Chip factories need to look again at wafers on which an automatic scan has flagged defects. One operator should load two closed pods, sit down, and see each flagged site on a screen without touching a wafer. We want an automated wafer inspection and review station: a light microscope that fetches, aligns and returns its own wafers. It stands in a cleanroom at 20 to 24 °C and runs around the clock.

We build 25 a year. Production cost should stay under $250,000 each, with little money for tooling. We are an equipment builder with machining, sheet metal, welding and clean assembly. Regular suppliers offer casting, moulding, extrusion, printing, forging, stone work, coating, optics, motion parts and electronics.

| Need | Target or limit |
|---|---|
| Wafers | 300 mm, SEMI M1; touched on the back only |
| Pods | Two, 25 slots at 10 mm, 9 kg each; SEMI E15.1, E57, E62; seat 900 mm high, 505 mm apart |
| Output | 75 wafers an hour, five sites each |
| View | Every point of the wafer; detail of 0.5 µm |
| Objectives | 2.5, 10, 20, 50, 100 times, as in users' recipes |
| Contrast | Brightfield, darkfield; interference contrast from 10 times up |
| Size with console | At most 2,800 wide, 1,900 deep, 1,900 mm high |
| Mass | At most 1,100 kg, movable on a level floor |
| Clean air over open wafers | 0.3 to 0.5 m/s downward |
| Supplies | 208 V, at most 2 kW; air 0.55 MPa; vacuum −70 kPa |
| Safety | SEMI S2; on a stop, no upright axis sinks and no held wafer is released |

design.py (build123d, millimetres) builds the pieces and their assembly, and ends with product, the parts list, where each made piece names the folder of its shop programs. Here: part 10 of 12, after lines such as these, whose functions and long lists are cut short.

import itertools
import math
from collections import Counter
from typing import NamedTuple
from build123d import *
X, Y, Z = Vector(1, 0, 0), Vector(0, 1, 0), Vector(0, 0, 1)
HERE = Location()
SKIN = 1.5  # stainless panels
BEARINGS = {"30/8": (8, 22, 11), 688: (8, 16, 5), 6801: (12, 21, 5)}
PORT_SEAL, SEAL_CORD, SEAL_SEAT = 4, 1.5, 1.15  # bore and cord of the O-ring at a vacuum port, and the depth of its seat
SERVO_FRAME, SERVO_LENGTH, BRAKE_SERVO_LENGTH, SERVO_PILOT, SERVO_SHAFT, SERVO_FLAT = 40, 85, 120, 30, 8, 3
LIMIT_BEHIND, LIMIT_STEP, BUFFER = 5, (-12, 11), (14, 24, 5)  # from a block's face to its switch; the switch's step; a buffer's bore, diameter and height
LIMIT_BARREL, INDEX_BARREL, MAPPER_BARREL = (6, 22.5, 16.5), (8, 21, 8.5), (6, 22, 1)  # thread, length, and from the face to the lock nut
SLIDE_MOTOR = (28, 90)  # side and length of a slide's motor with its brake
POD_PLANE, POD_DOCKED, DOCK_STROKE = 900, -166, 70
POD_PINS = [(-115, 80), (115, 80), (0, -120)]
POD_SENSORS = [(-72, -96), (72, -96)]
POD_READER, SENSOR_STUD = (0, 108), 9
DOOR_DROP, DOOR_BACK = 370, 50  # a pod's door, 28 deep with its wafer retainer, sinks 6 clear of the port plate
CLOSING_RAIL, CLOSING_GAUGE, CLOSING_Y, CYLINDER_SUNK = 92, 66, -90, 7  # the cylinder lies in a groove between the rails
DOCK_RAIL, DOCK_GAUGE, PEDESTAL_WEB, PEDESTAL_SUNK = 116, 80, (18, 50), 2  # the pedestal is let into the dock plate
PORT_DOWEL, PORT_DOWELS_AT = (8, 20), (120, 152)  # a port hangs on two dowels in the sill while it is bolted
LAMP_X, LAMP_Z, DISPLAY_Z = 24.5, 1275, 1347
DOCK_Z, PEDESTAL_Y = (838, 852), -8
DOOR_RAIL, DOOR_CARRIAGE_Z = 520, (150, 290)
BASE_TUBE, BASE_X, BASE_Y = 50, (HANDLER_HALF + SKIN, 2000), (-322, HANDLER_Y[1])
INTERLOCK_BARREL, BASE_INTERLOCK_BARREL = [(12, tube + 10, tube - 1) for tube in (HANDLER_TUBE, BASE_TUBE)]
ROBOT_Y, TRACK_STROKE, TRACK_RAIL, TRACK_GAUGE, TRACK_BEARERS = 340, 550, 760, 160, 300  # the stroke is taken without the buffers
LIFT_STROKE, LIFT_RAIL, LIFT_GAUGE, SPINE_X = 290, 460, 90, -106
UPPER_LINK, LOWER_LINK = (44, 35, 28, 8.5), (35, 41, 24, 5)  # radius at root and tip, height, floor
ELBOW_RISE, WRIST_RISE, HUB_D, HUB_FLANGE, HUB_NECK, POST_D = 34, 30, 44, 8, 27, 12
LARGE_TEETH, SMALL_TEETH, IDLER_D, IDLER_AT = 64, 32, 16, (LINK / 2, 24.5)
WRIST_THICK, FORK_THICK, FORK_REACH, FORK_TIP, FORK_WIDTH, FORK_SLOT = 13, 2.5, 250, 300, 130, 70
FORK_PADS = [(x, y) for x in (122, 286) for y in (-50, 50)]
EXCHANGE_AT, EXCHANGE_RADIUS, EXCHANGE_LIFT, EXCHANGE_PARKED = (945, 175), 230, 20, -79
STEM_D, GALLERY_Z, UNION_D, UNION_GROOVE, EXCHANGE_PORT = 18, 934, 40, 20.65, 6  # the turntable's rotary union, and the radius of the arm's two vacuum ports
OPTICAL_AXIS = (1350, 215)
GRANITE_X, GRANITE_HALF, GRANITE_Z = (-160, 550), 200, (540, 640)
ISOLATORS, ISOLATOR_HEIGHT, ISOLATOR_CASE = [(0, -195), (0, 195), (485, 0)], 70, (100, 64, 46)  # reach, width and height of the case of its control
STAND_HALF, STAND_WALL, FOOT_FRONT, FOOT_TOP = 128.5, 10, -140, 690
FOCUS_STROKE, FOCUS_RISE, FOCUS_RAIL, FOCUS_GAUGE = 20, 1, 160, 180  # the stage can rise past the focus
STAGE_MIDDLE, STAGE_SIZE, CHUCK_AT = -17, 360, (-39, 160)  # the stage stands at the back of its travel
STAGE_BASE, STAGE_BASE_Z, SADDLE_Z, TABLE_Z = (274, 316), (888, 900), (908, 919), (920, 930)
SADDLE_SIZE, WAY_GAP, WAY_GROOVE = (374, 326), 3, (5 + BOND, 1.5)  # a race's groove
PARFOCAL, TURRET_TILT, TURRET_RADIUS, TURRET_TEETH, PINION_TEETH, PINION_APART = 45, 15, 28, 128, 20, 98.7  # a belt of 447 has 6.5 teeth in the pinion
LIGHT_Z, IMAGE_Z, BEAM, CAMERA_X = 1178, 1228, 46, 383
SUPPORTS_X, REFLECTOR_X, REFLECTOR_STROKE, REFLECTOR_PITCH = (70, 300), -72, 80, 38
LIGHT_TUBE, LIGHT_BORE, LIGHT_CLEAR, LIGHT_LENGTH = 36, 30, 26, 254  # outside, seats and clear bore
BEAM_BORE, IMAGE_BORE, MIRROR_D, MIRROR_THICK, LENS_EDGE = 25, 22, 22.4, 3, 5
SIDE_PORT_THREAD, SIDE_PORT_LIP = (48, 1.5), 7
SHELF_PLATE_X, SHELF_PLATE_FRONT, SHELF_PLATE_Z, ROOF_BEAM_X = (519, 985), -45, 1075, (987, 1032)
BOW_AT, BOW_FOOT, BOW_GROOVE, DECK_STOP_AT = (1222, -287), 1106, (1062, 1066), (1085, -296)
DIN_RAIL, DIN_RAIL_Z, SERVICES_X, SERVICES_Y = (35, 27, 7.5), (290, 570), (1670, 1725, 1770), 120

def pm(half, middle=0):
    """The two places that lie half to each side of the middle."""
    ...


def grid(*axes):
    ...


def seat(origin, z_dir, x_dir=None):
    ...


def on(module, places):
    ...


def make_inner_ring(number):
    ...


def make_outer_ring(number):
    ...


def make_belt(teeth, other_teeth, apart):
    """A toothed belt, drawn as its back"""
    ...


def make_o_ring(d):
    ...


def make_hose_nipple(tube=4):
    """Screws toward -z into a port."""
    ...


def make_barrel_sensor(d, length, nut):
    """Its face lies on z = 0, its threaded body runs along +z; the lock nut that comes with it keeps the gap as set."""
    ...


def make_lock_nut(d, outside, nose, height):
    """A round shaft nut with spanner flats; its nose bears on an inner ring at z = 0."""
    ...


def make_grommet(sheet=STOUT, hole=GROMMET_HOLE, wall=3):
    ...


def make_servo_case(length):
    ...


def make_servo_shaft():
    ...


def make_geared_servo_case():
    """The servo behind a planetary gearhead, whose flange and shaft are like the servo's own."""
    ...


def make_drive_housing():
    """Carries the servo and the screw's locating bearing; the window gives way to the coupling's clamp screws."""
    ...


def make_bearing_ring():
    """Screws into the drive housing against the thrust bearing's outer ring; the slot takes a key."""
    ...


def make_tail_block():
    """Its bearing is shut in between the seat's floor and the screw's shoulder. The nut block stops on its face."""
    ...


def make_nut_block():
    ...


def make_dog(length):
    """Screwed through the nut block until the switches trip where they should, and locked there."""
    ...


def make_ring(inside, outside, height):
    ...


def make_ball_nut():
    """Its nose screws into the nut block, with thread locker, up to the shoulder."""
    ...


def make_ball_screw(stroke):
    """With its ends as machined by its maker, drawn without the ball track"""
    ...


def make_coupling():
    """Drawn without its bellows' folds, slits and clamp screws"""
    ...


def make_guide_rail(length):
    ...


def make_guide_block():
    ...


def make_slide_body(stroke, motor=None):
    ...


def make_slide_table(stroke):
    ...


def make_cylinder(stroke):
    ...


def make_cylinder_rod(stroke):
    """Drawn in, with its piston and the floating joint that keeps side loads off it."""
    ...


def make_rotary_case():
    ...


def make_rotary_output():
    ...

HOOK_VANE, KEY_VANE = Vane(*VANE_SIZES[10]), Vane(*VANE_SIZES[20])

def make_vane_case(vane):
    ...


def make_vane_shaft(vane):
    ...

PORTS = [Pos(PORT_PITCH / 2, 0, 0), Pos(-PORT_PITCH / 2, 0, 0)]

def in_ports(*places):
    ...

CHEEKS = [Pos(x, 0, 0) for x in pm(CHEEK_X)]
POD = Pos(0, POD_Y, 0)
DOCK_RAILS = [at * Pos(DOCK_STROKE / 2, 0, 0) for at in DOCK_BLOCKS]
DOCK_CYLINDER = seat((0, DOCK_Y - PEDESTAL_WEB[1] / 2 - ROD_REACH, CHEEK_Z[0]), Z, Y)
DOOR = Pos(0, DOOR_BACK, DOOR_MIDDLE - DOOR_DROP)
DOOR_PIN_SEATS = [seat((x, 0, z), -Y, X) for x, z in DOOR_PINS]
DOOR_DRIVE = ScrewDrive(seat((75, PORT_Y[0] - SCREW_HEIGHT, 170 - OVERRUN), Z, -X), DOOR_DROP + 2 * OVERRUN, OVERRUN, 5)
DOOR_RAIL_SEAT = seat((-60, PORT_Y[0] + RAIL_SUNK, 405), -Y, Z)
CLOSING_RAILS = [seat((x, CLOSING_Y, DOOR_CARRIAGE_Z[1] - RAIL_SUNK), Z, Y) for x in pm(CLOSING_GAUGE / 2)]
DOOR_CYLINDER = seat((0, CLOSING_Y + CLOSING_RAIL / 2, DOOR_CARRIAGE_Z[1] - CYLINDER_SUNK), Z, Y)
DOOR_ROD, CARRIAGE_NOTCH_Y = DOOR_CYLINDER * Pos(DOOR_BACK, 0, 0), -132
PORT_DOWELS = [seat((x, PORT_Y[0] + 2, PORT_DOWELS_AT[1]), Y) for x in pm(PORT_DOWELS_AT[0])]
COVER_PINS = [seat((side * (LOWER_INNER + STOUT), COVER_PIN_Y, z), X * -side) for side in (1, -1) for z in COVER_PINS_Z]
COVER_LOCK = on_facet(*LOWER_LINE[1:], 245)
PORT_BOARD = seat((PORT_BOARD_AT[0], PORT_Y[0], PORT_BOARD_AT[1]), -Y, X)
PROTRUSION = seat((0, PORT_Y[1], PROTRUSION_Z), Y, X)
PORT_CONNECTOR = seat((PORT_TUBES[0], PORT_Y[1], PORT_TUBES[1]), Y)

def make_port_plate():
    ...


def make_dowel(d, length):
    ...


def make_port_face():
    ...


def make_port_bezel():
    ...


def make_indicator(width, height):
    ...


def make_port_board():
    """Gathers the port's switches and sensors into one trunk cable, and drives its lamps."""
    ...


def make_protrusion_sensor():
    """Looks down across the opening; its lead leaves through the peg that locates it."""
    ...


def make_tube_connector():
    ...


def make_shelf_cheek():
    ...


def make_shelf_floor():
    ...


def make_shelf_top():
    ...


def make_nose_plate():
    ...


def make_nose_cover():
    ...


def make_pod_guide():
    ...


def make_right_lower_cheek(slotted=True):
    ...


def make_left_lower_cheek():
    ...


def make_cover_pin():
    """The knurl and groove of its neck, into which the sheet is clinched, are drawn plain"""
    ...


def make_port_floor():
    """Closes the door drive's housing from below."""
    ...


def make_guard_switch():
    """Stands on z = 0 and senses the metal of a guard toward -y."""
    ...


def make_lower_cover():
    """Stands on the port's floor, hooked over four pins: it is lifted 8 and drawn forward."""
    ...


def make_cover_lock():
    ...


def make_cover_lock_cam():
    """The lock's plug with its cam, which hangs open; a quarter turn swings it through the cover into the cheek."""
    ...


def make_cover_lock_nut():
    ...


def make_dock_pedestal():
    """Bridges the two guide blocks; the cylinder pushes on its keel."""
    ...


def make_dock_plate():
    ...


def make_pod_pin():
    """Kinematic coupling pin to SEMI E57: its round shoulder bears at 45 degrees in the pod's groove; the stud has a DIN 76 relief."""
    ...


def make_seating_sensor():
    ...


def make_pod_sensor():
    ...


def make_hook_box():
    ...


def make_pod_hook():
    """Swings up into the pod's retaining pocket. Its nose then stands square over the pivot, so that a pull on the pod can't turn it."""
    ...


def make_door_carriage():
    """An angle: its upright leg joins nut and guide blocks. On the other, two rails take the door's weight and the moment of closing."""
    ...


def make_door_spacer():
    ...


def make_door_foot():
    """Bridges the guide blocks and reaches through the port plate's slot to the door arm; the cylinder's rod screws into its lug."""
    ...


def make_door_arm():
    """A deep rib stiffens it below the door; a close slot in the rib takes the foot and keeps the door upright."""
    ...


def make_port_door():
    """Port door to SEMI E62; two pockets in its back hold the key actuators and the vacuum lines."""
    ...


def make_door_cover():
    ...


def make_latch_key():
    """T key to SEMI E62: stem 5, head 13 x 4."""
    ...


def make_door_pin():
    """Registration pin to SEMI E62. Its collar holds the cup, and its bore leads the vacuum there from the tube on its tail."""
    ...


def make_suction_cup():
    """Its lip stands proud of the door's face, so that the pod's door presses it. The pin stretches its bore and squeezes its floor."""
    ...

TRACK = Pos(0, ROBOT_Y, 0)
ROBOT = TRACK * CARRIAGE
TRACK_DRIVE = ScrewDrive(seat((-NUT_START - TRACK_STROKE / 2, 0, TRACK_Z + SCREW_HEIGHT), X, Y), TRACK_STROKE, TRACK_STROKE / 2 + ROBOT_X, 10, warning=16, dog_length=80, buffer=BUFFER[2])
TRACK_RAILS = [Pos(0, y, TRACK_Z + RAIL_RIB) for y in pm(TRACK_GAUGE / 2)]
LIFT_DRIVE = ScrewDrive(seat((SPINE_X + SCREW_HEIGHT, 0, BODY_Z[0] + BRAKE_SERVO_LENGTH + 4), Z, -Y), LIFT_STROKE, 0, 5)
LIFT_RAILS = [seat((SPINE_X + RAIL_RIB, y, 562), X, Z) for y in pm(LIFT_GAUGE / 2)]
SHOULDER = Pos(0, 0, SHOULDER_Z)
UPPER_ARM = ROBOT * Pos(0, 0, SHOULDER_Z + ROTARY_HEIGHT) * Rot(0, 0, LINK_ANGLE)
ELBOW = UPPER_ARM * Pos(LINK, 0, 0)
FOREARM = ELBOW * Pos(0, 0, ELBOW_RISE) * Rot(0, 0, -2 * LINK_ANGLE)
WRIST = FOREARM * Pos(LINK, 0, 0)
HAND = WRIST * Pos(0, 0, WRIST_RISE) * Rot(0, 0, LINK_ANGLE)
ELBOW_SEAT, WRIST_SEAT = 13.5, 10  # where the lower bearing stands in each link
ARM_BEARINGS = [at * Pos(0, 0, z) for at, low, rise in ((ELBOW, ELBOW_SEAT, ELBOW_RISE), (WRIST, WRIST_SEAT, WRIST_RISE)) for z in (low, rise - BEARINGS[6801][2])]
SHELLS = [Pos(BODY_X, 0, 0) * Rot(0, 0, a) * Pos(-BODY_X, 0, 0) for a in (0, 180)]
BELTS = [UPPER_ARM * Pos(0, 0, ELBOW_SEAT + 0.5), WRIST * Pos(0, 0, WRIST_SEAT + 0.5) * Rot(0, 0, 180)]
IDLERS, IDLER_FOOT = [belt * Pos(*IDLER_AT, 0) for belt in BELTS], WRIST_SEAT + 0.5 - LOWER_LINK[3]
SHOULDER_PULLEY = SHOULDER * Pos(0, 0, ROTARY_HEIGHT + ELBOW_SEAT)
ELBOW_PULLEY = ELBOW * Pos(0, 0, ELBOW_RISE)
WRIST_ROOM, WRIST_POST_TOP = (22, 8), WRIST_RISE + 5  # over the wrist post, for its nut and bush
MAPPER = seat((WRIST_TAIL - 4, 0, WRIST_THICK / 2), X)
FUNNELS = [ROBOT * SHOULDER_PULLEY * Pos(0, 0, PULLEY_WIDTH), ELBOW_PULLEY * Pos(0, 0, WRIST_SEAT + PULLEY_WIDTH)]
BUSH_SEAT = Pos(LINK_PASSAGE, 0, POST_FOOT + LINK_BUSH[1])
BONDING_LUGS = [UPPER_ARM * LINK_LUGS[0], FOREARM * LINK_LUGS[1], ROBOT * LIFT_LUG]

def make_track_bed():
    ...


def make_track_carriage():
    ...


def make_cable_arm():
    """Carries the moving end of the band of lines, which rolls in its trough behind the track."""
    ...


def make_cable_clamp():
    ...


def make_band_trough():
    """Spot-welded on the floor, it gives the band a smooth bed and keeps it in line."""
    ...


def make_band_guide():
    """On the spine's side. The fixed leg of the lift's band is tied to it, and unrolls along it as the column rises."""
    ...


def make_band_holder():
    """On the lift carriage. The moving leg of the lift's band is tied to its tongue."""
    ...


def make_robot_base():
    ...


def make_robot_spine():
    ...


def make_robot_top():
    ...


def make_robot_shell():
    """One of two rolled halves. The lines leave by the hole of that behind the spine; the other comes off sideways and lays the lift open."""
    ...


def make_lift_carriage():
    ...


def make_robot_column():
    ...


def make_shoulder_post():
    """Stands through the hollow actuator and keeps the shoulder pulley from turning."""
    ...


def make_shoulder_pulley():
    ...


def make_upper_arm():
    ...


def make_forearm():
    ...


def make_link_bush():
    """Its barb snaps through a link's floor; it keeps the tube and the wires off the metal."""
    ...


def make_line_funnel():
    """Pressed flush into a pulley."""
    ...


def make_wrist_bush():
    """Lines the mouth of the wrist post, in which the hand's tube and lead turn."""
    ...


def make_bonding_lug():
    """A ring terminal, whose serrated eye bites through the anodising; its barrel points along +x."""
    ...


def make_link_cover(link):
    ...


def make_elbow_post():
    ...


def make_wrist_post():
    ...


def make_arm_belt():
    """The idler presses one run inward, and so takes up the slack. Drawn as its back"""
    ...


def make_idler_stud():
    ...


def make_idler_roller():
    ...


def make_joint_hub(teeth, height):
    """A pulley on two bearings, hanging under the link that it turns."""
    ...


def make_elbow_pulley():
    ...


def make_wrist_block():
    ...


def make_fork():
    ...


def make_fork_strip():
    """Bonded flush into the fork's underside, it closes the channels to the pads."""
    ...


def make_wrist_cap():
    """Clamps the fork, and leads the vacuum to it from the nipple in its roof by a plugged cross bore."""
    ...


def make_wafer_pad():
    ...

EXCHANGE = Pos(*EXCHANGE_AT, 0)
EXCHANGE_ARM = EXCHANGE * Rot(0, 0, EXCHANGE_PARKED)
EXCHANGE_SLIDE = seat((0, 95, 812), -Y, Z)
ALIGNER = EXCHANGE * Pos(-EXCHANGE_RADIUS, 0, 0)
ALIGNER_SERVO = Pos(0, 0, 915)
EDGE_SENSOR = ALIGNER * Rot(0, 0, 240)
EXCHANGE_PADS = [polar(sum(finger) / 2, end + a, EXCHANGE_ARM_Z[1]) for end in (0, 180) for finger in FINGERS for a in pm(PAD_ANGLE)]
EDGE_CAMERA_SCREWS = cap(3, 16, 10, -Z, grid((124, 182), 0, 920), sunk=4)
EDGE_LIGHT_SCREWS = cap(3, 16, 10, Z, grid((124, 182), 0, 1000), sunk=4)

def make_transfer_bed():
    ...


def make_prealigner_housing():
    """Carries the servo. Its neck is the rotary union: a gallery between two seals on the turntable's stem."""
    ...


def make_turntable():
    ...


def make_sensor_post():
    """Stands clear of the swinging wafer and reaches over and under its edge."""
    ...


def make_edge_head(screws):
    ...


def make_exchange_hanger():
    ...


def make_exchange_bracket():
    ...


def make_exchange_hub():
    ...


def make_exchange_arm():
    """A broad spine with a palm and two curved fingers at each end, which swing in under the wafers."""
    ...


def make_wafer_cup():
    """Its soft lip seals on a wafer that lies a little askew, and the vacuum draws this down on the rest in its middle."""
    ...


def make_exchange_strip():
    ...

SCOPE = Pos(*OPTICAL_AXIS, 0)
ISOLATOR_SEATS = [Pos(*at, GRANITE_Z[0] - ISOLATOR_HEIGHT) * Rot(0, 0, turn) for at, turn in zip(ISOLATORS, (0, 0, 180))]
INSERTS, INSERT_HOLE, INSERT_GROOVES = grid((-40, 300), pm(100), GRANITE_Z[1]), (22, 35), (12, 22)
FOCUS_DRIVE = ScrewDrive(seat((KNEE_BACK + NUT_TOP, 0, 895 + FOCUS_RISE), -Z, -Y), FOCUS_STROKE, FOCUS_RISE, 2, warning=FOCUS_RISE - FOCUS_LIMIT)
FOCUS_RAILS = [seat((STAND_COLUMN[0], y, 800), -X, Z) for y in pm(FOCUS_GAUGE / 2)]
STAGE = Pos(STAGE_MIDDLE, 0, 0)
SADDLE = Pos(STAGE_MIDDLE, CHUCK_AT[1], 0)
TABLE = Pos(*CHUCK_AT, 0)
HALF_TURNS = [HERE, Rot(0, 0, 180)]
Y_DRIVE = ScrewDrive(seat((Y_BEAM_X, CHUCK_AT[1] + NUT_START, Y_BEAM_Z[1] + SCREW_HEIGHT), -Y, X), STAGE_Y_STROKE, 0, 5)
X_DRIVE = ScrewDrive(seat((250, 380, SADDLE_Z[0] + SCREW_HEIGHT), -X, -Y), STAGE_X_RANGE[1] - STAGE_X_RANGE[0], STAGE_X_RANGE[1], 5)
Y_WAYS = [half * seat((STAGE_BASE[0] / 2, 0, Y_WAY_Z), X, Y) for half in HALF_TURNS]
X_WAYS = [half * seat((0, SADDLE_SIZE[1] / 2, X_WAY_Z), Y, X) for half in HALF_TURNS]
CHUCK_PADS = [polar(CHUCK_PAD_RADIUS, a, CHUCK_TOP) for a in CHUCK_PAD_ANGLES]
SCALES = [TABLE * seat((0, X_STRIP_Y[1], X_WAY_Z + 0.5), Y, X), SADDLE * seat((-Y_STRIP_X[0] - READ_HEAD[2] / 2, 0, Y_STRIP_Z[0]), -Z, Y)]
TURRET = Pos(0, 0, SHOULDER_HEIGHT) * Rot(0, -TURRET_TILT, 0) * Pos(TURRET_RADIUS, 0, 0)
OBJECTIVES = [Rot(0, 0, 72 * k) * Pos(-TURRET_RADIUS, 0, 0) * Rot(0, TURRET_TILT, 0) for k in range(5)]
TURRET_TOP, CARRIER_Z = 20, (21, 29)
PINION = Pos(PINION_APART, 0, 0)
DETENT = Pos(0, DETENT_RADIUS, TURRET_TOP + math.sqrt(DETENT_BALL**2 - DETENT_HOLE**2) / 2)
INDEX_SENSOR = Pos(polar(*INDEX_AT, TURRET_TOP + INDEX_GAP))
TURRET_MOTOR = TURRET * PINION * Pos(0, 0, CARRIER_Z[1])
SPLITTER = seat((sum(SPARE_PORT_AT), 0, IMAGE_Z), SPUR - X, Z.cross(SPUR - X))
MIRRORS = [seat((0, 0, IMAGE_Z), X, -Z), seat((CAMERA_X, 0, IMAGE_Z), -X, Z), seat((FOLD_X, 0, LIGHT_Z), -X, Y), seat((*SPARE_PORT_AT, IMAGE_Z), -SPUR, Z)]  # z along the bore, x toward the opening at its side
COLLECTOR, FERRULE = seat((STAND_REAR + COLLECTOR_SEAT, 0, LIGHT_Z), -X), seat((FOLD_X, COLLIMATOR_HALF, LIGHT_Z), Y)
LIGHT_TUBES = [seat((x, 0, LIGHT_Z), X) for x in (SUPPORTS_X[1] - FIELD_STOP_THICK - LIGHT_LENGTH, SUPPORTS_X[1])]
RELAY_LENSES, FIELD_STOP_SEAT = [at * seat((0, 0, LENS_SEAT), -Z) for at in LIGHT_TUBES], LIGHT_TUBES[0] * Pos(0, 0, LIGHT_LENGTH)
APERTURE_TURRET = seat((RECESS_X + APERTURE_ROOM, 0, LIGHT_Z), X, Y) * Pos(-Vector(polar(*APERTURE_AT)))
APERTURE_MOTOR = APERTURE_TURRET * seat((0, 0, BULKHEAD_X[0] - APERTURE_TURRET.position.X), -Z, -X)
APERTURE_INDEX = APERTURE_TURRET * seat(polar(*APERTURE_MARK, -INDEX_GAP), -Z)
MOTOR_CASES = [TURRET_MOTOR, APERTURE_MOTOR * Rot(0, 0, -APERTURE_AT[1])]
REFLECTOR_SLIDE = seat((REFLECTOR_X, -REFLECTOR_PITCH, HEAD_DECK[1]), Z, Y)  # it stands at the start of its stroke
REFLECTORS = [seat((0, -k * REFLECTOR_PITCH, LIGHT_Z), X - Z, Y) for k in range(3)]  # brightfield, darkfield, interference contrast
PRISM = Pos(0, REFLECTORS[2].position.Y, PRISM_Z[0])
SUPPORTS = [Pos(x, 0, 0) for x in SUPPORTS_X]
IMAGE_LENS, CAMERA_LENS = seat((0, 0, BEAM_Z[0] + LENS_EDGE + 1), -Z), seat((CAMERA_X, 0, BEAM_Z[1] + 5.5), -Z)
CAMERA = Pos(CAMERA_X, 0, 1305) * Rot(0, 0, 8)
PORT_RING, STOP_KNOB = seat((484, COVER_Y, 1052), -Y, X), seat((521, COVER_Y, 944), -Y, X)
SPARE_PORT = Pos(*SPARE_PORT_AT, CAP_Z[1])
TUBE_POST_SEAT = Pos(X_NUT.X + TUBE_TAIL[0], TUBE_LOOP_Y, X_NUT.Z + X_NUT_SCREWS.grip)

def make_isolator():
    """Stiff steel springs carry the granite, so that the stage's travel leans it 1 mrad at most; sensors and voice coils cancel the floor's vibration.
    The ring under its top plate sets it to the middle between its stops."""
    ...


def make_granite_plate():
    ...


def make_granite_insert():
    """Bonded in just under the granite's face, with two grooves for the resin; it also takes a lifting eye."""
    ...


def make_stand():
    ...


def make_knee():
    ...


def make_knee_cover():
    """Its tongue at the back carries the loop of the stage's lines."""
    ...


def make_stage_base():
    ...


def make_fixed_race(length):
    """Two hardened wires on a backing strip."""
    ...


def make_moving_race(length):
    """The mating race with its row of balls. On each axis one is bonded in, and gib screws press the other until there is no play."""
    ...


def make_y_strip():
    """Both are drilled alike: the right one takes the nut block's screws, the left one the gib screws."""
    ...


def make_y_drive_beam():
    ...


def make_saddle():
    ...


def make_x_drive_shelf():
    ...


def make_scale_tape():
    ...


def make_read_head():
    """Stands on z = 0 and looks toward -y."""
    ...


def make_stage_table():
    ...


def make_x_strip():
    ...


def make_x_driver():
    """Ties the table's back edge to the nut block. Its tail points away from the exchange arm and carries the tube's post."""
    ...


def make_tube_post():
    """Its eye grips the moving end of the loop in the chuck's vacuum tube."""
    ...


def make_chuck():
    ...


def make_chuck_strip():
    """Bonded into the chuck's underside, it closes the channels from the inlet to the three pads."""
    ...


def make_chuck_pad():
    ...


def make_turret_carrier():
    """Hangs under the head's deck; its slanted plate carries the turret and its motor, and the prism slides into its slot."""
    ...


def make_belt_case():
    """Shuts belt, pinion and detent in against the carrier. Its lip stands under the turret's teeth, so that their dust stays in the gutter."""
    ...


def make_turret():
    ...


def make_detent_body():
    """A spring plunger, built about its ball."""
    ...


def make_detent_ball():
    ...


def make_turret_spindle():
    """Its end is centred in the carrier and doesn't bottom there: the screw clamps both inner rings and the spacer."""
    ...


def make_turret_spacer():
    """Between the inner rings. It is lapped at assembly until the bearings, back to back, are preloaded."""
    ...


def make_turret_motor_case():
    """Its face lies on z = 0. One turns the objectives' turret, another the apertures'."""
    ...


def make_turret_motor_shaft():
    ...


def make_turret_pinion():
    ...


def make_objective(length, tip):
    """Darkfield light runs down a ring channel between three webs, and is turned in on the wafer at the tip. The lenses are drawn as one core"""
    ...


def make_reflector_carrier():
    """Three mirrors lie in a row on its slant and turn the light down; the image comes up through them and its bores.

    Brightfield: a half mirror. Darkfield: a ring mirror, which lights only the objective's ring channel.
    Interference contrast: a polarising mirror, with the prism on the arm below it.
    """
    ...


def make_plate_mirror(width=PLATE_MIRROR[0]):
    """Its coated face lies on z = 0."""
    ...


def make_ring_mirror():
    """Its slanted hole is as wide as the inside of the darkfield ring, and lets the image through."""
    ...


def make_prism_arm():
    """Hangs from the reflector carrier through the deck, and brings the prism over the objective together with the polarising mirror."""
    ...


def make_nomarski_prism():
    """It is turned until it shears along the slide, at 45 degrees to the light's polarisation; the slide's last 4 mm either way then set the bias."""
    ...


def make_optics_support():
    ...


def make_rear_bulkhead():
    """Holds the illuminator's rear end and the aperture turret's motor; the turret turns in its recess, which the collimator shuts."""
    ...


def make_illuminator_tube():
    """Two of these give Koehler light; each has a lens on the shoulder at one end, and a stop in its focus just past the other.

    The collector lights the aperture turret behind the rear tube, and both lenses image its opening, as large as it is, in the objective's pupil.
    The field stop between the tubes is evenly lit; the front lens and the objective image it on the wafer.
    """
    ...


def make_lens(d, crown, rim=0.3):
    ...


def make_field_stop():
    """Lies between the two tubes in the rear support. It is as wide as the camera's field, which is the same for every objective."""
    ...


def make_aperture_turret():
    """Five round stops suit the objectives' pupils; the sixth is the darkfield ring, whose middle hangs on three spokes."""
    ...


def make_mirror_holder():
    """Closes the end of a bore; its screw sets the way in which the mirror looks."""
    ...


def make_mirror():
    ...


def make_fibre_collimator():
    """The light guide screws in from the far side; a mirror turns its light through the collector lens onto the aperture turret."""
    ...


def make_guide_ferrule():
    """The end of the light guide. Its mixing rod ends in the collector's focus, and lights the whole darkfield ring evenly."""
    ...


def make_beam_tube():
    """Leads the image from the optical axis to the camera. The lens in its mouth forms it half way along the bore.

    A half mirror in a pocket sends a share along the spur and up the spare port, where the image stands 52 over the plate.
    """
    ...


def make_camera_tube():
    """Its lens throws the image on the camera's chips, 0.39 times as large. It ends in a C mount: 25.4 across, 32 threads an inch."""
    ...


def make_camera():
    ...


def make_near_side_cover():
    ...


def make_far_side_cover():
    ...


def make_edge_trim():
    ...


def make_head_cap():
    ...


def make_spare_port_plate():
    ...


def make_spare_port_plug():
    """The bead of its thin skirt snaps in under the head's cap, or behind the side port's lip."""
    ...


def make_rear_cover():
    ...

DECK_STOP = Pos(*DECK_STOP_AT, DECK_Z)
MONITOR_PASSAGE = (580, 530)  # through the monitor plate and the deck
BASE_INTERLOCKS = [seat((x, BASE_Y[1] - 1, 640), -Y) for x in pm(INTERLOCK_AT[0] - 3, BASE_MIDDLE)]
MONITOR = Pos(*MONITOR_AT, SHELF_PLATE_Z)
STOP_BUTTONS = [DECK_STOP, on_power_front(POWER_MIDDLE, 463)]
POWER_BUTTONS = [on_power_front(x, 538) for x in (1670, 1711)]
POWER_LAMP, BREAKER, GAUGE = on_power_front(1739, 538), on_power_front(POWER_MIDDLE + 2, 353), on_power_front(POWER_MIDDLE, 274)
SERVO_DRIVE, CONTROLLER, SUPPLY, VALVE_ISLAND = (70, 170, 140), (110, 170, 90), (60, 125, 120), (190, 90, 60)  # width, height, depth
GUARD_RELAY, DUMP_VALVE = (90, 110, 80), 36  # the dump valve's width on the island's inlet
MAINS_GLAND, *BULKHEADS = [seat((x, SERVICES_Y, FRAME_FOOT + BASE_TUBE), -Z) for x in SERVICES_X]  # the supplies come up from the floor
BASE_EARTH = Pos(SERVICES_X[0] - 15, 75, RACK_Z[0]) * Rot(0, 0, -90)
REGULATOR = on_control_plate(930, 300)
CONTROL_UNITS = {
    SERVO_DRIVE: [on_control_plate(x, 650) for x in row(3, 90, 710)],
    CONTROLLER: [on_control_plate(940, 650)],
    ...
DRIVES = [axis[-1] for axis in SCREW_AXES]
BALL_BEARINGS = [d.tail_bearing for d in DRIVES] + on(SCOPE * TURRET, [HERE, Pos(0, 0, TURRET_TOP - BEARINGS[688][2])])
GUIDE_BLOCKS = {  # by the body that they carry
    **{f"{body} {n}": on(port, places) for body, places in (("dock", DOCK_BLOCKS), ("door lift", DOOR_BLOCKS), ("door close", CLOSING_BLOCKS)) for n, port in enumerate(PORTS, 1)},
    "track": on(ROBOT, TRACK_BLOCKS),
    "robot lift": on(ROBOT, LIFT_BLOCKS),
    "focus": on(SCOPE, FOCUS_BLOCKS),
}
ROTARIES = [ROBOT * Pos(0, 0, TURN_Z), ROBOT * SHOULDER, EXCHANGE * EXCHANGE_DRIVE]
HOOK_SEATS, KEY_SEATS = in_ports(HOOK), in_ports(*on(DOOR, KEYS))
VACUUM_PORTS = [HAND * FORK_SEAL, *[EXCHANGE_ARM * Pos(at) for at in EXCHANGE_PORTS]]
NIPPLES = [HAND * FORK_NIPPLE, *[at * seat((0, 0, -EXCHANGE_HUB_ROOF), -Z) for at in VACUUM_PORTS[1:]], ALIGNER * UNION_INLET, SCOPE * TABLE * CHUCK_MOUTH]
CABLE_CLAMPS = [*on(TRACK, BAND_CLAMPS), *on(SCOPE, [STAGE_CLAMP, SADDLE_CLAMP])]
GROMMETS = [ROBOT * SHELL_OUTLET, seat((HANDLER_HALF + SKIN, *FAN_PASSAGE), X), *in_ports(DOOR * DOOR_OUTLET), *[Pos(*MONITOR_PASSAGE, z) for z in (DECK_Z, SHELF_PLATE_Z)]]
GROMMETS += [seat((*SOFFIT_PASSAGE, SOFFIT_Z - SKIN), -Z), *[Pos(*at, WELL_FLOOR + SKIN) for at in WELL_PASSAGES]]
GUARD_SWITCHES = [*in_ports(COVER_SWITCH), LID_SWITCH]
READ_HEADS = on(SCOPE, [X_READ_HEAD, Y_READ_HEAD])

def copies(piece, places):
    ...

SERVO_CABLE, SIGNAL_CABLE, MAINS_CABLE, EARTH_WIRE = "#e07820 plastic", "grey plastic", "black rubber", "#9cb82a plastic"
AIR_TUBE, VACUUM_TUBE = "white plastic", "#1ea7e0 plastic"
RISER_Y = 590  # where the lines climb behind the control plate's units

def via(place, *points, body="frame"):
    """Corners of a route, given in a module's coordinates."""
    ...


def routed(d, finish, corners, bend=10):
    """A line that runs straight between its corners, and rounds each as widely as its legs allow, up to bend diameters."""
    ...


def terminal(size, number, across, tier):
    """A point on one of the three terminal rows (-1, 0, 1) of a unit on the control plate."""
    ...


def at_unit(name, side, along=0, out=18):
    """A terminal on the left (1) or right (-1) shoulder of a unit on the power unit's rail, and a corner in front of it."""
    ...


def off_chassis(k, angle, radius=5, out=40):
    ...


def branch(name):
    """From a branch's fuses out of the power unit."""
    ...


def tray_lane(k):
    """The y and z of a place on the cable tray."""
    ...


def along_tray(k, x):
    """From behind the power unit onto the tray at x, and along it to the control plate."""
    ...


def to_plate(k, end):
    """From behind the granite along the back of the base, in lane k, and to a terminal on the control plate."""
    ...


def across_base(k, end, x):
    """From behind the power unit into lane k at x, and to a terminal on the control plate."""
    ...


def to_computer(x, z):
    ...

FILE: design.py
def supply_lines():
    """Mains from the gland through breaker and filter to the terminals and the contactor, the stop loop, earth, air and vacuum."""
    def contact(place):
        return via(place, (0, 0, -38), (0, 0, -80))

    def at_breaker(v):
        return via(BREAKER, (0, v, -62), (0, v, -110))

    cord = via(HERE, (SERVICES_X[0], BASE_Y[1], 6), (SERVICES_X[0], SERVICES_Y, 6)) + via(MAINS_GLAND, (0, 0, -63)) + off_chassis(0, 90, 3)[::-1] + at_breaker(-25)[::-1]
    lines = [routed(11, MAINS_CABLE, cord), routed(8, MAINS_CABLE, at_breaker(25) + at_unit("Line filter", 1)[::-1])]
    lines.append(routed(8, MAINS_CABLE, at_unit("Line filter", -1, 14) + at_unit("Terminal row", -1, 24)[::-1]))
    lines.append(routed(8, MAINS_CABLE, at_unit("Terminal row", 1, 24, 34) + at_unit("Contactor", 1, 0, 34)[::-1]))
    lines.append(routed(5, EARTH_WIRE, at_unit("Terminal row", 1, -24) + off_chassis(0, 270, 6, 25) + via(BASE_EARTH, (40, 0, 3.2), (21, 0, 3.2))))
    lines.append(routed(8, MAINS_CABLE, at_unit("Contactor", -1, -14, 62) + at_unit("Branch fuses", 1, -10.5, 62)[::-1]))
    lines.append(routed(8, MAINS_CABLE, at_unit("Terminal row", 1, 10, 72) + at_unit("Branch fuses", 1, 10.5, 72)[::-1]))
    lines.append(routed(7, MAINS_CABLE, branch("drives") + across_base(9, terminal(SERVO_DRIVE, 3, -6, 0), 1560)))
    lines.append(routed(6, MAINS_CABLE, branch("lamp") + via(HERE, (1745, 280, 250), (1745, 330, 250))))
    lines.append(routed(6, MAINS_CABLE, branch("supply") + across_base(10, terminal(SUPPLY, 1, 0, -1), 1548)))
    lines.append(routed(6, MAINS_CABLE, branch("computer") + to_computer(1790, 230)))
    lines.append(routed(5, SIGNAL_CABLE, at_unit("Safety relay", -1, -7, 54) + off_chassis(0, 325, 6.5) + across_base(11, terminal(GUARD_RELAY, 1, 24, 0), 1536)))
    lines.append(routed(4, SIGNAL_CABLE, at_unit("Safety relay", -1, 7) + at_unit("Contactor", -1, 14)[::-1]))
    for k, way in enumerate([*map(contact, (STOP_BUTTONS[1], *POWER_BUTTONS)), via(POWER_LAMP, (0, 0, -10), (0, 0, -80)), contact(GAUGE) + via(GAUGE, (-52, 30, -130))]):
        lines.append(routed(4, SIGNAL_CABLE, way + at_unit("Safety relay", 1, 4 * k - 8, 20 + 6 * k)[::-1]))
    x, y = DECK_STOP_AT
    stop = via(DECK_STOP, (0, 0, -38), (0, 0, -72)) + via(HERE, (x, -200, 778), (1650, -200, 778), (1650, -200, 617), (1620, -200, 617), (1620, -200, 530))
    lines.append(routed(4, SIGNAL_CABLE, stop + at_unit("Safety relay", 1, 10, 50)[::-1]))

    def jumper(a, b):
        return via(HERE, a, (a.X, RISER_Y - 14, a.Z), (b.X, RISER_Y - 14, b.Z), b)

    for n in (1, 2):
        lines.append(routed(6, MAINS_CABLE, jumper(terminal(SERVO_DRIVE, n, 6, 0), terminal(SERVO_DRIVE, n + 1, -12, 0))))
        lines.append(routed(5, SIGNAL_CABLE, jumper(terminal(SERVO_DRIVE, n, 0, 1), terminal(SERVO_DRIVE, n + 1, -16, 1))))
    ends = [(SERVO_DRIVE, 3, 0, 1), (SUPPLY, 1, 10, 1), (VALVE_ISLAND, 1, 60, 1)]
    lines += [routed(5, SIGNAL_CABLE, jumper(terminal(*end), terminal(CONTROLLER, 1, 8 * k, 0))) for k, end in enumerate(ends)]
    ends = [(SUPPLY, 1, -10, 1), (VALVE_ISLAND, 1, 78, 0), (CONTROLLER, 1, -10, 0)]
    lines += [routed(5, SIGNAL_CABLE, jumper(terminal(*end), terminal(GUARD_RELAY, 1, 14 * k - 24, 0))) for k, end in enumerate(ends)]
    lines.append(routed(5, SIGNAL_CABLE, to_computer(1800, 380)[::-1] + across_base(12, terminal(CONTROLLER, 1, 24, 0), 1524)))
    for k, switch in enumerate(BASE_INTERLOCKS):
        end = terminal(GUARD_RELAY, 1, 14 + 10 * k, 1)
        lines.append(routed(4, SIGNAL_CABLE, via(switch, (0, 0, BASE_INTERLOCK_BARREL[1]), (0, 0, 90 + 8 * k)) + via(HERE, *grid((1060, end.X), switch.position.Y - 90 - 8 * k, end.Z), end)))
    x, y = MONITOR_PASSAGE
    monitor = via(MONITOR, (-140, 85, 130), (-140, 130, 130), (-185, 300, 4)) + via(HERE, (x - 4, y - 40, SHELF_PLATE_Z + 20), (x - 4, y, SHELF_PLATE_Z + 20), (x - 4, y, 560))
    lines.append(routed(6, MAINS_CABLE, monitor + via(HERE, *grid((x + 20, 1040), RISER_Y + 34, 545)) + (branch("monitor") + along_tray(17, 1500))[::-1]))
    air, vacuum = [via(HERE, (at.position.X, BASE_Y[1], 5), (at.position.X, SERVICES_Y, 5)) + via(at, (0, 0, -150)) for at in BULKHEADS]
    air += via(HERE, (1500, 300, 300), (1290, 330, 300)) + via(REGULATOR, (-310, 0, 20), (-220, 0, 20), (-100, 0, 32), (-20, 0, 32))
    vacuum += via(HERE, (1500, 330, 260), (1300, 520, 254)) + jumper(*[terminal(VALVE_ISLAND, 1, 60, -1)] * 2)[2:]
    inlet = via(CONTROL_UNITS[VALVE_ISLAND][0], (-VALVE_ISLAND[0] / 2 - DUMP_VALVE, 20, 32))
    lines += [routed(8, AIR_TUBE, way) for way in (air, via(REGULATOR, (20, 0, 32)) + inlet)]
    tee = via(SCOPE, (190, 0, GRANITE_Z[0] - ISOLATOR_HEIGHT + 20))
    for at in on(SCOPE, ISOLATOR_SEATS):
        lines.append(routed(5, SIGNAL_CABLE, tee + via(at, (ISOLATOR_CASE[0] + 50, 0, 20), (ISOLATOR_CASE[0], 0, 20))))
    feed = tee + via(HERE, (1280, OPTICAL_AXIS[1], tray_lane(13)[1]), (1280, *tray_lane(13))) + to_plate(13, terminal(SUPPLY, 1, 16, 1))
    return lines + [routed(8, VACUUM_TUBE, vacuum), routed(5, SIGNAL_CABLE, feed)]


if __name__ == "__main__":
    assembly = Compound(children=[
        *copies(make_drive_housing(), [d.place for d in DRIVES]),  # Drive housing
        *copies(make_tail_block(), [d.tail for d in DRIVES]),  # Tail block
        *copies(make_nut_block(), [d.nut for d in DRIVES]),  # Nut block
        *copies(make_bearing_ring(), [d.bearing_face for d in DRIVES]),  # Bearing ring
        *copies(make_lock_nut(8, 15, 11.5, 6), [d.bearing_face for d in DRIVES]),  # Screw lock nut
        *copies(make_barrel_sensor(*LIMIT_BARREL), [at for d in DRIVES for at in d.limits]),  # Limit sensor
        *copies(make_dog(DOOR_DRIVE.dog_length), [d.dog for d in DRIVES if not d.buffer]),  # Limit dog
        TRACK * TRACK_DRIVE.dog * make_dog(TRACK_DRIVE.dog_length),  # Track dog-1
        *copies(make_ring(*BUFFER), on(TRACK, TRACK_DRIVE.buffers)),  # Track buffer
        *copies(make_coupling(), [d.place for d in DRIVES]),  # Coupling
        *copies(make_guide_block(), [at for places in GUIDE_BLOCKS.values() for at in places]),  # Guide block
        *copies(make_inner_ring("30/8"), [d.thrust_bearing for d in DRIVES]),  # Thrust bearing inner
        *copies(make_outer_ring("30/8"), [d.thrust_bearing for d in DRIVES]),  # Thrust bearing outer
        *copies(make_inner_ring(688), BALL_BEARINGS),  # Ball bearing inner
        *copies(make_outer_ring(688), BALL_BEARINGS),  # Ball bearing outer
        *copies(make_servo_case(BRAKE_SERVO_LENGTH), [d.place for d in DRIVES[:4]]),  # Brake servo case
        *copies(make_servo_shaft(), [d.place for d in DRIVES[:4]]),  # Brake servo shaft
        *copies(make_servo_case(SERVO_LENGTH), [d.place for d in DRIVES[4:]]),  # Servo case
        *copies(make_servo_shaft(), [d.place for d in DRIVES[4:]]),  # Servo shaft
        ALIGNER * ALIGNER_SERVO * make_geared_servo_case(),  # Geared servo case-1
        ALIGNER * ALIGNER_SERVO * make_servo_shaft(),  # Geared servo shaft-1
        *copies(make_rotary_case(), ROTARIES),  # Rotary actuator case
        *copies(make_rotary_output(), ROTARIES),  # Rotary actuator output
        *copies(make_vane_case(HOOK_VANE), HOOK_SEATS),  # Vane actuator case
        *copies(make_vane_shaft(HOOK_VANE), HOOK_SEATS),  # Vane actuator shaft
        *copies(make_vane_case(KEY_VANE), KEY_SEATS),  # Key actuator case
        *copies(make_vane_shaft(KEY_VANE), KEY_SEATS),  # Key actuator shaft
        *copies(make_port_plate(), PORTS),  # Port plate
        *copies(make_port_face(), PORTS),  # Port face
        *copies(make_port_bezel(), PORTS),  # Port bezel
        *copies(make_indicator(14, 14), in_ports(seat((-LAMP_X, 0, LAMP_Z), -Y, X))),  # Red port lamp
        *copies(make_indicator(14, 14), in_ports(seat((LAMP_X, 0, LAMP_Z), -Y, X))),  # Green port lamp
        *copies(make_indicator(54, 34), in_ports(seat((0, 0, DISPLAY_Z), -Y, X))),  # Port display
        *copies(make_port_board(), in_ports(PORT_BOARD)),  # Port board
        *copies(make_protrusion_sensor(), in_ports(PROTRUSION)),  # Protrusion sensor
        *copies(make_tube_connector(), in_ports(PORT_CONNECTOR)),  # Tube connector
        *copies(make_shelf_cheek(), in_ports(*CHEEKS)),  # Shelf cheek
        *copies(make_shelf_floor(), PORTS),  # Shelf floor
        *copies(make_shelf_top(), PORTS),  # Shelf top
        *copies(make_nose_plate(), PORTS),  # Nose plate
        *copies(make_nose_cover(), PORTS),  # Nose cover
        *copies(make_pod_guide(), PORTS),  # Pod guide
        *copies(make_right_lower_cheek(), PORTS),  # Right lower cheek
        *copies(make_left_lower_cheek(), PORTS),  # Left lower cheek
        *copies(make_cover_pin(), in_ports(*COVER_PINS)),  # Cover pin
        *copies(make_port_floor(), PORTS),  # Port floor
        *copies(make_lower_cover(), PORTS),  # Lower cover
        *copies(make_cover_lock(), in_ports(COVER_LOCK)),  # Cover lock
        *copies(make_cover_lock_nut(), in_ports(COVER_LOCK)),  # Cover lock nut
        *copies(make_cover_lock_cam(), in_ports(COVER_LOCK)),  # Cover lock cam
        *copies(make_guard_switch(), GUARD_SWITCHES),  # Guard switch
        *copies(make_dowel(*PORT_DOWEL), in_ports(*PORT_DOWELS)),  # Port dowel
        *copies(make_guide_rail(DOCK_RAIL), in_ports(*DOCK_RAILS)),  # Dock rail
        *copies(make_cylinder(DOCK_STROKE), in_ports(DOCK_CYLINDER)),  # Dock cylinder
        *copies(make_cylinder_rod(DOCK_STROKE), in_ports(DOCK_CYLINDER)),  # Dock cylinder rod
        *copies(make_dock_pedestal(), PORTS),  # Dock pedestal
        *copies(make_dock_plate(), in_ports(POD)),  # Dock plate
        *copies(make_pod_pin(), in_ports(*[POD * Pos(*at, POD_PLANE) for at in POD_PINS])),  # Pod pin
        *copies(make_seating_sensor(), in_ports(*[POD * Pos(*at, DOCK_Z[1]) for at in POD_SENSORS])),  # Seating sensor
        *copies(make_pod_sensor(), in_ports(POD * Pos(*POD_READER, DOCK_Z[1]))),  # Pod sensor
        *copies(make_hook_box(), in_ports(POD)),  # Hook box
        *copies(make_pod_hook(), HOOK_SEATS),  # Pod hook
        *copies(make_guide_rail(DOOR_RAIL), in_ports(DOOR_RAIL_SEAT)),  # Door rail
        *copies(make_ball_screw(DOOR_DRIVE.stroke), in_ports(DOOR_DRIVE.place)),  # Door ball screw
        *copies(make_door_carriage(), PORTS),  # Door carriage
        *copies(make_door_spacer(), PORTS),  # Door spacer
        *copies(make_guide_rail(CLOSING_RAIL), in_ports(*CLOSING_RAILS)),  # Closing rail
        *copies(make_cylinder(DOOR_BACK), in_ports(DOOR_CYLINDER)),  # Door cylinder
        *copies(make_cylinder_rod(DOOR_BACK), in_ports(DOOR_ROD)),  # Door cylinder rod
        *copies(make_door_foot(), PORTS),  # Door foot
        *copies(make_door_arm(), PORTS),  # Door arm
        *copies(make_port_door(), in_ports(DOOR)),  # Port door
        *copies(make_door_cover(), in_ports(DOOR)),  # Door cover
        *copies(make_latch_key(), KEY_SEATS),  # Latch key
        *copies(make_door_pin(), in_ports(*[DOOR * at for at in DOOR_PIN_SEATS])),  # Door pin
        *copies(make_suction_cup(), in_ports(*[DOOR * at for at in DOOR_PIN_SEATS])),  # Suction cup
        TRACK * make_track_bed(),  # Track bed-1
        *copies(make_guide_rail(TRACK_RAIL), on(TRACK, TRACK_RAILS)),  # Track rail
        TRACK * TRACK_DRIVE.place * make_ball_screw(TRACK_STROKE),  # Track ball screw-1
        TRACK * TRACK_DRIVE.nut * make_ball_nut(),  # Track ball nut-1
        ROBOT * make_track_carriage(),  # Track carriage-1
        ROBOT * make_cable_arm(),  # Cable arm-1
        *copies(make_cable_clamp(), CABLE_CLAMPS),  # Cable clamp
        TRACK * make_band_trough(),  # Band trough-1
        ROBOT * make_band_guide(),  # Band guide-1
        ROBOT * make_band_holder(),  # Band holder-1
        *copies(make_grommet(), GROMMETS),  # Grommet
        ROBOT * make_robot_base(),  # Robot base-1
        ROBOT * make_robot_spine(),  # Robot spine-1
        ROBOT * make_robot_top(),  # Robot top-1
        *copies(make_robot_shell(), on(ROBOT, SHELLS)),  # Robot shell
        *copies(make_guide_rail(LIFT_RAIL), on(ROBOT, LIFT_RAILS)),  # Lift rail
        ROBOT * LIFT_DRIVE.place * make_ball_screw(LIFT_STROKE),  # Lift ball screw-1
        *copies(make_ball_nut(), [d.nut for d in DRIVES if d.lead == LIFT_DRIVE.lead]),  # Ball nut
        ROBOT * make_lift_carriage(),  # Lift carriage-1
        ROBOT * make_robot_column(),  # Robot column-1
        ROBOT * SHOULDER * make_shoulder_post(),  # Shoulder post-1
        ROBOT * SHOULDER_PULLEY * make_shoulder_pulley(),  # Shoulder pulley-1
        UPPER_ARM * make_upper_arm(),  # Upper arm-1
        FOREARM * make_forearm(),  # Forearm-1
        UPPER_ARM * make_link_cover(UPPER_LINK),  # Upper arm cover-1
        FOREARM * make_link_cover(LOWER_LINK),  # Forearm cover-1
        ELBOW * make_elbow_post(),  # Elbow post-1
        WRIST * make_wrist_post(),  # Wrist post-1
        *copies(make_link_bush(), [UPPER_ARM * BUSH_SEAT, FOREARM * BUSH_SEAT]),  # Link bush
        *copies(make_bonding_lug(), BONDING_LUGS),  # Bonding lug
        WRIST * Pos(0, 0, WRIST_RISE) * make_lock_nut(POST_D, 18, 14.5, 4),  # Wrist lock nut-1
        FOREARM * make_joint_hub(SMALL_TEETH, ELBOW_RISE - ELBOW_SEAT),  # Elbow hub-1
        HAND * make_joint_hub(LARGE_TEETH, WRIST_RISE - WRIST_SEAT),  # Wrist hub-1
        ELBOW_PULLEY * make_elbow_pulley(),  # Elbow pulley-1
        *copies(make_inner_ring(6801), ARM_BEARINGS),  # Arm bearing inner
        *copies(make_outer_ring(6801), ARM_BEARINGS),  # Arm bearing outer
        *copies(make_arm_belt(), BELTS),  # Arm belt
        *copies(make_idler_stud(), IDLERS),  # Idler stud
        *copies(make_idler_roller(), IDLERS),  # Idler roller
        HAND * make_wrist_block(),  # Wrist block-1
        HAND * Pos(0, 0, WRIST_THICK) * make_fork(),  # Fork-1
        HAND * Pos(0, 0, WRIST_THICK) * make_fork_strip(),  # Fork strip-1
        HAND * MAPPER * make_barrel_sensor(*MAPPER_BARREL),  # Mapping sensor-1
        NIPPLES[0] * make_hose_nipple(2),  # Fork nipple-1
        *copies(make_line_funnel(), FUNNELS),  # Line funnel
        WRIST * Pos(0, 0, WRIST_POST_TOP) * make_wrist_bush(),  # Wrist bush-1
        *copies(make_hose_nipple(), NIPPLES[1:]),  # Hose nipple
        *copies(make_o_ring(PORT_SEAL), [at * Pos(0, 0, -SEAL_SEAT / 2) for at in VACUUM_PORTS]),  # Port seal
        HAND * make_wrist_cap(),  # Wrist cap-1
        *copies(make_wafer_pad(), [HAND * Pos(*at, WRIST_THICK + FORK_THICK) for at in FORK_PADS]),  # Wafer pad
        *copies(make_wafer_cup(), [EXCHANGE_ARM * Pos(at) for at in EXCHANGE_PADS]),  # Wafer cup
        HERE * make_transfer_bed(),  # Transfer bed-1
        ALIGNER * make_prealigner_housing(),  # Prealigner housing-1
        ALIGNER * make_turntable(),  # Turntable-1
        *copies(make_o_ring(STEM_D), [ALIGNER * Pos(0, 0, z) for z in pm(4, GALLERY_Z)]),  # Union seal
        EDGE_SENSOR * make_sensor_post(),  # Sensor post-1
        EDGE_SENSOR * make_edge_head(EDGE_CAMERA_SCREWS),  # Edge line sensor-1
        EDGE_SENSOR * make_edge_head(EDGE_LIGHT_SCREWS),  # Edge light-1
        EXCHANGE * make_exchange_hanger(),  # Exchange hanger-1
        EXCHANGE * EXCHANGE_SLIDE * make_slide_body(EXCHANGE_LIFT, SLIDE_MOTOR),  # Exchange slide body-1
        EXCHANGE * EXCHANGE_SLIDE * make_slide_table(EXCHANGE_LIFT),  # Exchange slide table-1
        EXCHANGE * make_exchange_bracket(),  # Exchange bracket-1
        EXCHANGE_ARM * make_exchange_hub(),  # Exchange hub-1
        EXCHANGE_ARM * make_exchange_arm(),  # Exchange arm-1
        *copies(make_exchange_strip(), on(EXCHANGE_ARM, HALF_TURNS)),  # Exchange strip
        *copies(make_isolator(), on(SCOPE, ISOLATOR_SEATS)),  # Isolator
        SCOPE * make_granite_plate(),  # Granite plate-1
        *copies(make_granite_insert(), on(SCOPE, map(Pos, INSERTS))),  # Granite insert
        SCOPE * make_stand(),  # Stand-1
        *copies(make_guide_rail(FOCUS_RAIL), on(SCOPE, FOCUS_RAILS)),  # Focus rail
        SCOPE * FOCUS_DRIVE.place * make_ball_screw(FOCUS_STROKE),  # Focus ball screw-1
        SCOPE * FOCUS_DRIVE.nut * make_ball_nut(),  # Focus ball nut-1
        SCOPE * make_knee(),  # Knee-1
        SCOPE * make_knee_cover(),  # Knee cover-1
        SCOPE * STAGE * make_stage_base(),  # Stage base-1
        *copies(make_fixed_race(STAGE_BASE[1]), on(SCOPE * STAGE, Y_WAYS)),  # Y fixed race
        *copies(make_fixed_race(SADDLE_SIZE[0]), on(SCOPE * SADDLE, X_WAYS)),  # X fixed race
        *copies(make_moving_race(STAGE_SIZE - 4), on(SCOPE * SADDLE, Y_WAYS) + on(SCOPE * TABLE, X_WAYS)),  # Moving race
        *copies(make_y_strip(), on(SCOPE * SADDLE, HALF_TURNS)),  # Y strip
        SCOPE * make_y_drive_beam(),  # Y drive beam-1

        SCOPE * Y_DRIVE.place * make_ball_screw(Y_DRIVE.stroke),  # Y ball screw-1
        SCOPE * SADDLE * make_saddle(),  # Saddle-1
        SCOPE * SADDLE * make_x_drive_shelf(),  # X drive shelf-1
        SCOPE * X_DRIVE.place * make_ball_screw(X_DRIVE.stroke),  # X ball screw-1
        SCOPE * TABLE * make_stage_table(),  # Stage table-1
        *copies(make_x_strip(), on(SCOPE * TABLE, HALF_TURNS)),  # X strip
        SCOPE * make_x_driver(),  # X driver-1
        SCOPE * TUBE_POST_SEAT * make_tube_post(),  # Tube post-1
        *copies(make_scale_tape(), on(SCOPE, SCALES)),  # Scale tape
        *copies(make_read_head(), READ_HEADS),  # Read head
        SCOPE * TABLE * make_chuck(),  # Chuck-1
        SCOPE * TABLE * make_chuck_strip(),  # Chuck strip-1
        *copies(make_chuck_pad(), on(SCOPE * TABLE, [Pos(at) for at in CHUCK_PADS])),  # Chuck pad
        SCOPE * make_turret_carrier(),  # Turret carrier-1
        SCOPE * TURRET * make_turret(),  # Turret-1
        SCOPE * TURRET * make_turret_spindle(),  # Turret spindle-1
        SCOPE * TURRET * Pos(0, 0, BEARINGS[688][2]) * make_turret_spacer(),  # Turret spacer-1
        SCOPE * TURRET * make_belt_case(),  # Belt case-1
        SCOPE * TURRET * DETENT * make_detent_body(),  # Detent body-1
        SCOPE * TURRET * DETENT * make_detent_ball(),  # Detent ball-1
        *copies(make_barrel_sensor(*INDEX_BARREL), on(SCOPE, [TURRET * INDEX_SENSOR, APERTURE_INDEX])),  # Index sensor
        *copies(make_turret_motor_case(), on(SCOPE, MOTOR_CASES)),  # Turret motor case
        *copies(make_turret_motor_shaft(), on(SCOPE, [TURRET_MOTOR, APERTURE_MOTOR])),  # Turret motor shaft
        SCOPE * TURRET * PINION * make_turret_pinion(),  # Turret pinion-1
        SCOPE * TURRET * Pos(0, 0, TURRET_TOP - 7.5) * make_belt(TURRET_TEETH, PINION_TEETH, PINION_APART),  # Turret belt-1
        SCOPE * TURRET * OBJECTIVES[0] * make_objective(34, 24),  # Objective 10x-1
        SCOPE * TURRET * OBJECTIVES[1] * make_objective(38, 20),  # Objective 20x-1
        SCOPE * TURRET * OBJECTIVES[2] * make_objective(36, 20),  # Objective 50x-1
        SCOPE * TURRET * OBJECTIVES[3] * make_objective(41, 14),  # Objective 100x-1
        SCOPE * TURRET * OBJECTIVES[4] * make_objective(36, 24),  # Survey objective-1
        SCOPE * REFLECTOR_SLIDE * make_slide_body(REFLECTOR_STROKE),  # Reflector slide body-1
        SCOPE * REFLECTOR_SLIDE * make_slide_table(REFLECTOR_STROKE),  # Reflector slide table-1
        SCOPE * make_reflector_carrier(),  # Reflector carrier-1
        *copies(make_plate_mirror(), on(SCOPE, [REFLECTORS[0], SPLITTER])),  # Half mirror
        SCOPE * REFLECTORS[1] * make_ring_mirror(),  # Ring mirror-1
        SCOPE * REFLECTORS[2] * make_plate_mirror(),  # Polarising mirror-1
        SCOPE * make_prism_arm(),  # Prism arm-1
        SCOPE * PRISM * make_nomarski_prism(),  # Nomarski prism-1
        *copies(make_optics_support(), on(SCOPE, SUPPORTS)),  # Optics support
        SCOPE * make_rear_bulkhead(),  # Rear bulkhead-1
        *copies(make_illuminator_tube(), on(SCOPE, LIGHT_TUBES)),  # Illuminator tube
        *copies(make_lens(LIGHT_BORE, 0.9), on(SCOPE, [*RELAY_LENSES, IMAGE_LENS])),  # Relay lens
        SCOPE * FIELD_STOP_SEAT * make_field_stop(),  # Field stop-1
        SCOPE * APERTURE_TURRET * make_aperture_turret(),  # Aperture turret-1
        SCOPE * make_fibre_collimator(),  # Fibre collimator-1
        SCOPE * COLLECTOR * make_lens(LIGHT_BORE, 5.5, rim=1),  # Collector lens-1
        SCOPE * FERRULE * make_guide_ferrule(),  # Light guide end-1
        SCOPE * make_beam_tube(),  # Beam tube-1
        *copies(make_mirror_holder(), on(SCOPE, MIRRORS)),  # Mirror holder
        *copies(make_mirror(), on(SCOPE, MIRRORS)),  # Mirror
        SCOPE * CAMERA_LENS * make_lens(BEAM_BORE, 2.4),  # Tube lens-1
        SCOPE * Pos(CAMERA_X, 0, 0) * make_camera_tube(),  # Camera tube-1
        SCOPE * CAMERA * make_camera(),  # Camera-1
        SCOPE * make_near_side_cover(),  # Near side cover-1
        SCOPE * make_far_side_cover(),  # Far side cover-1
        *copies(make_edge_trim(), [SCOPE * Pos(0, y, 0) for y in pm(STAND_HALF + SKIN / 2)]),  # Edge trim
        SCOPE * make_head_cap(),  # Head cap-1
        SCOPE * SPARE_PORT * make_spare_port_plate(),  # Spare port plate-1
        *copies(make_spare_port_plug(), on(SCOPE, [SPARE_PORT, PORT_RING * Pos(0, 0, SIDE_PORT_LIP)])),  # Spare port plug
        SCOPE * make_rear_cover(),  # Rear cover-1
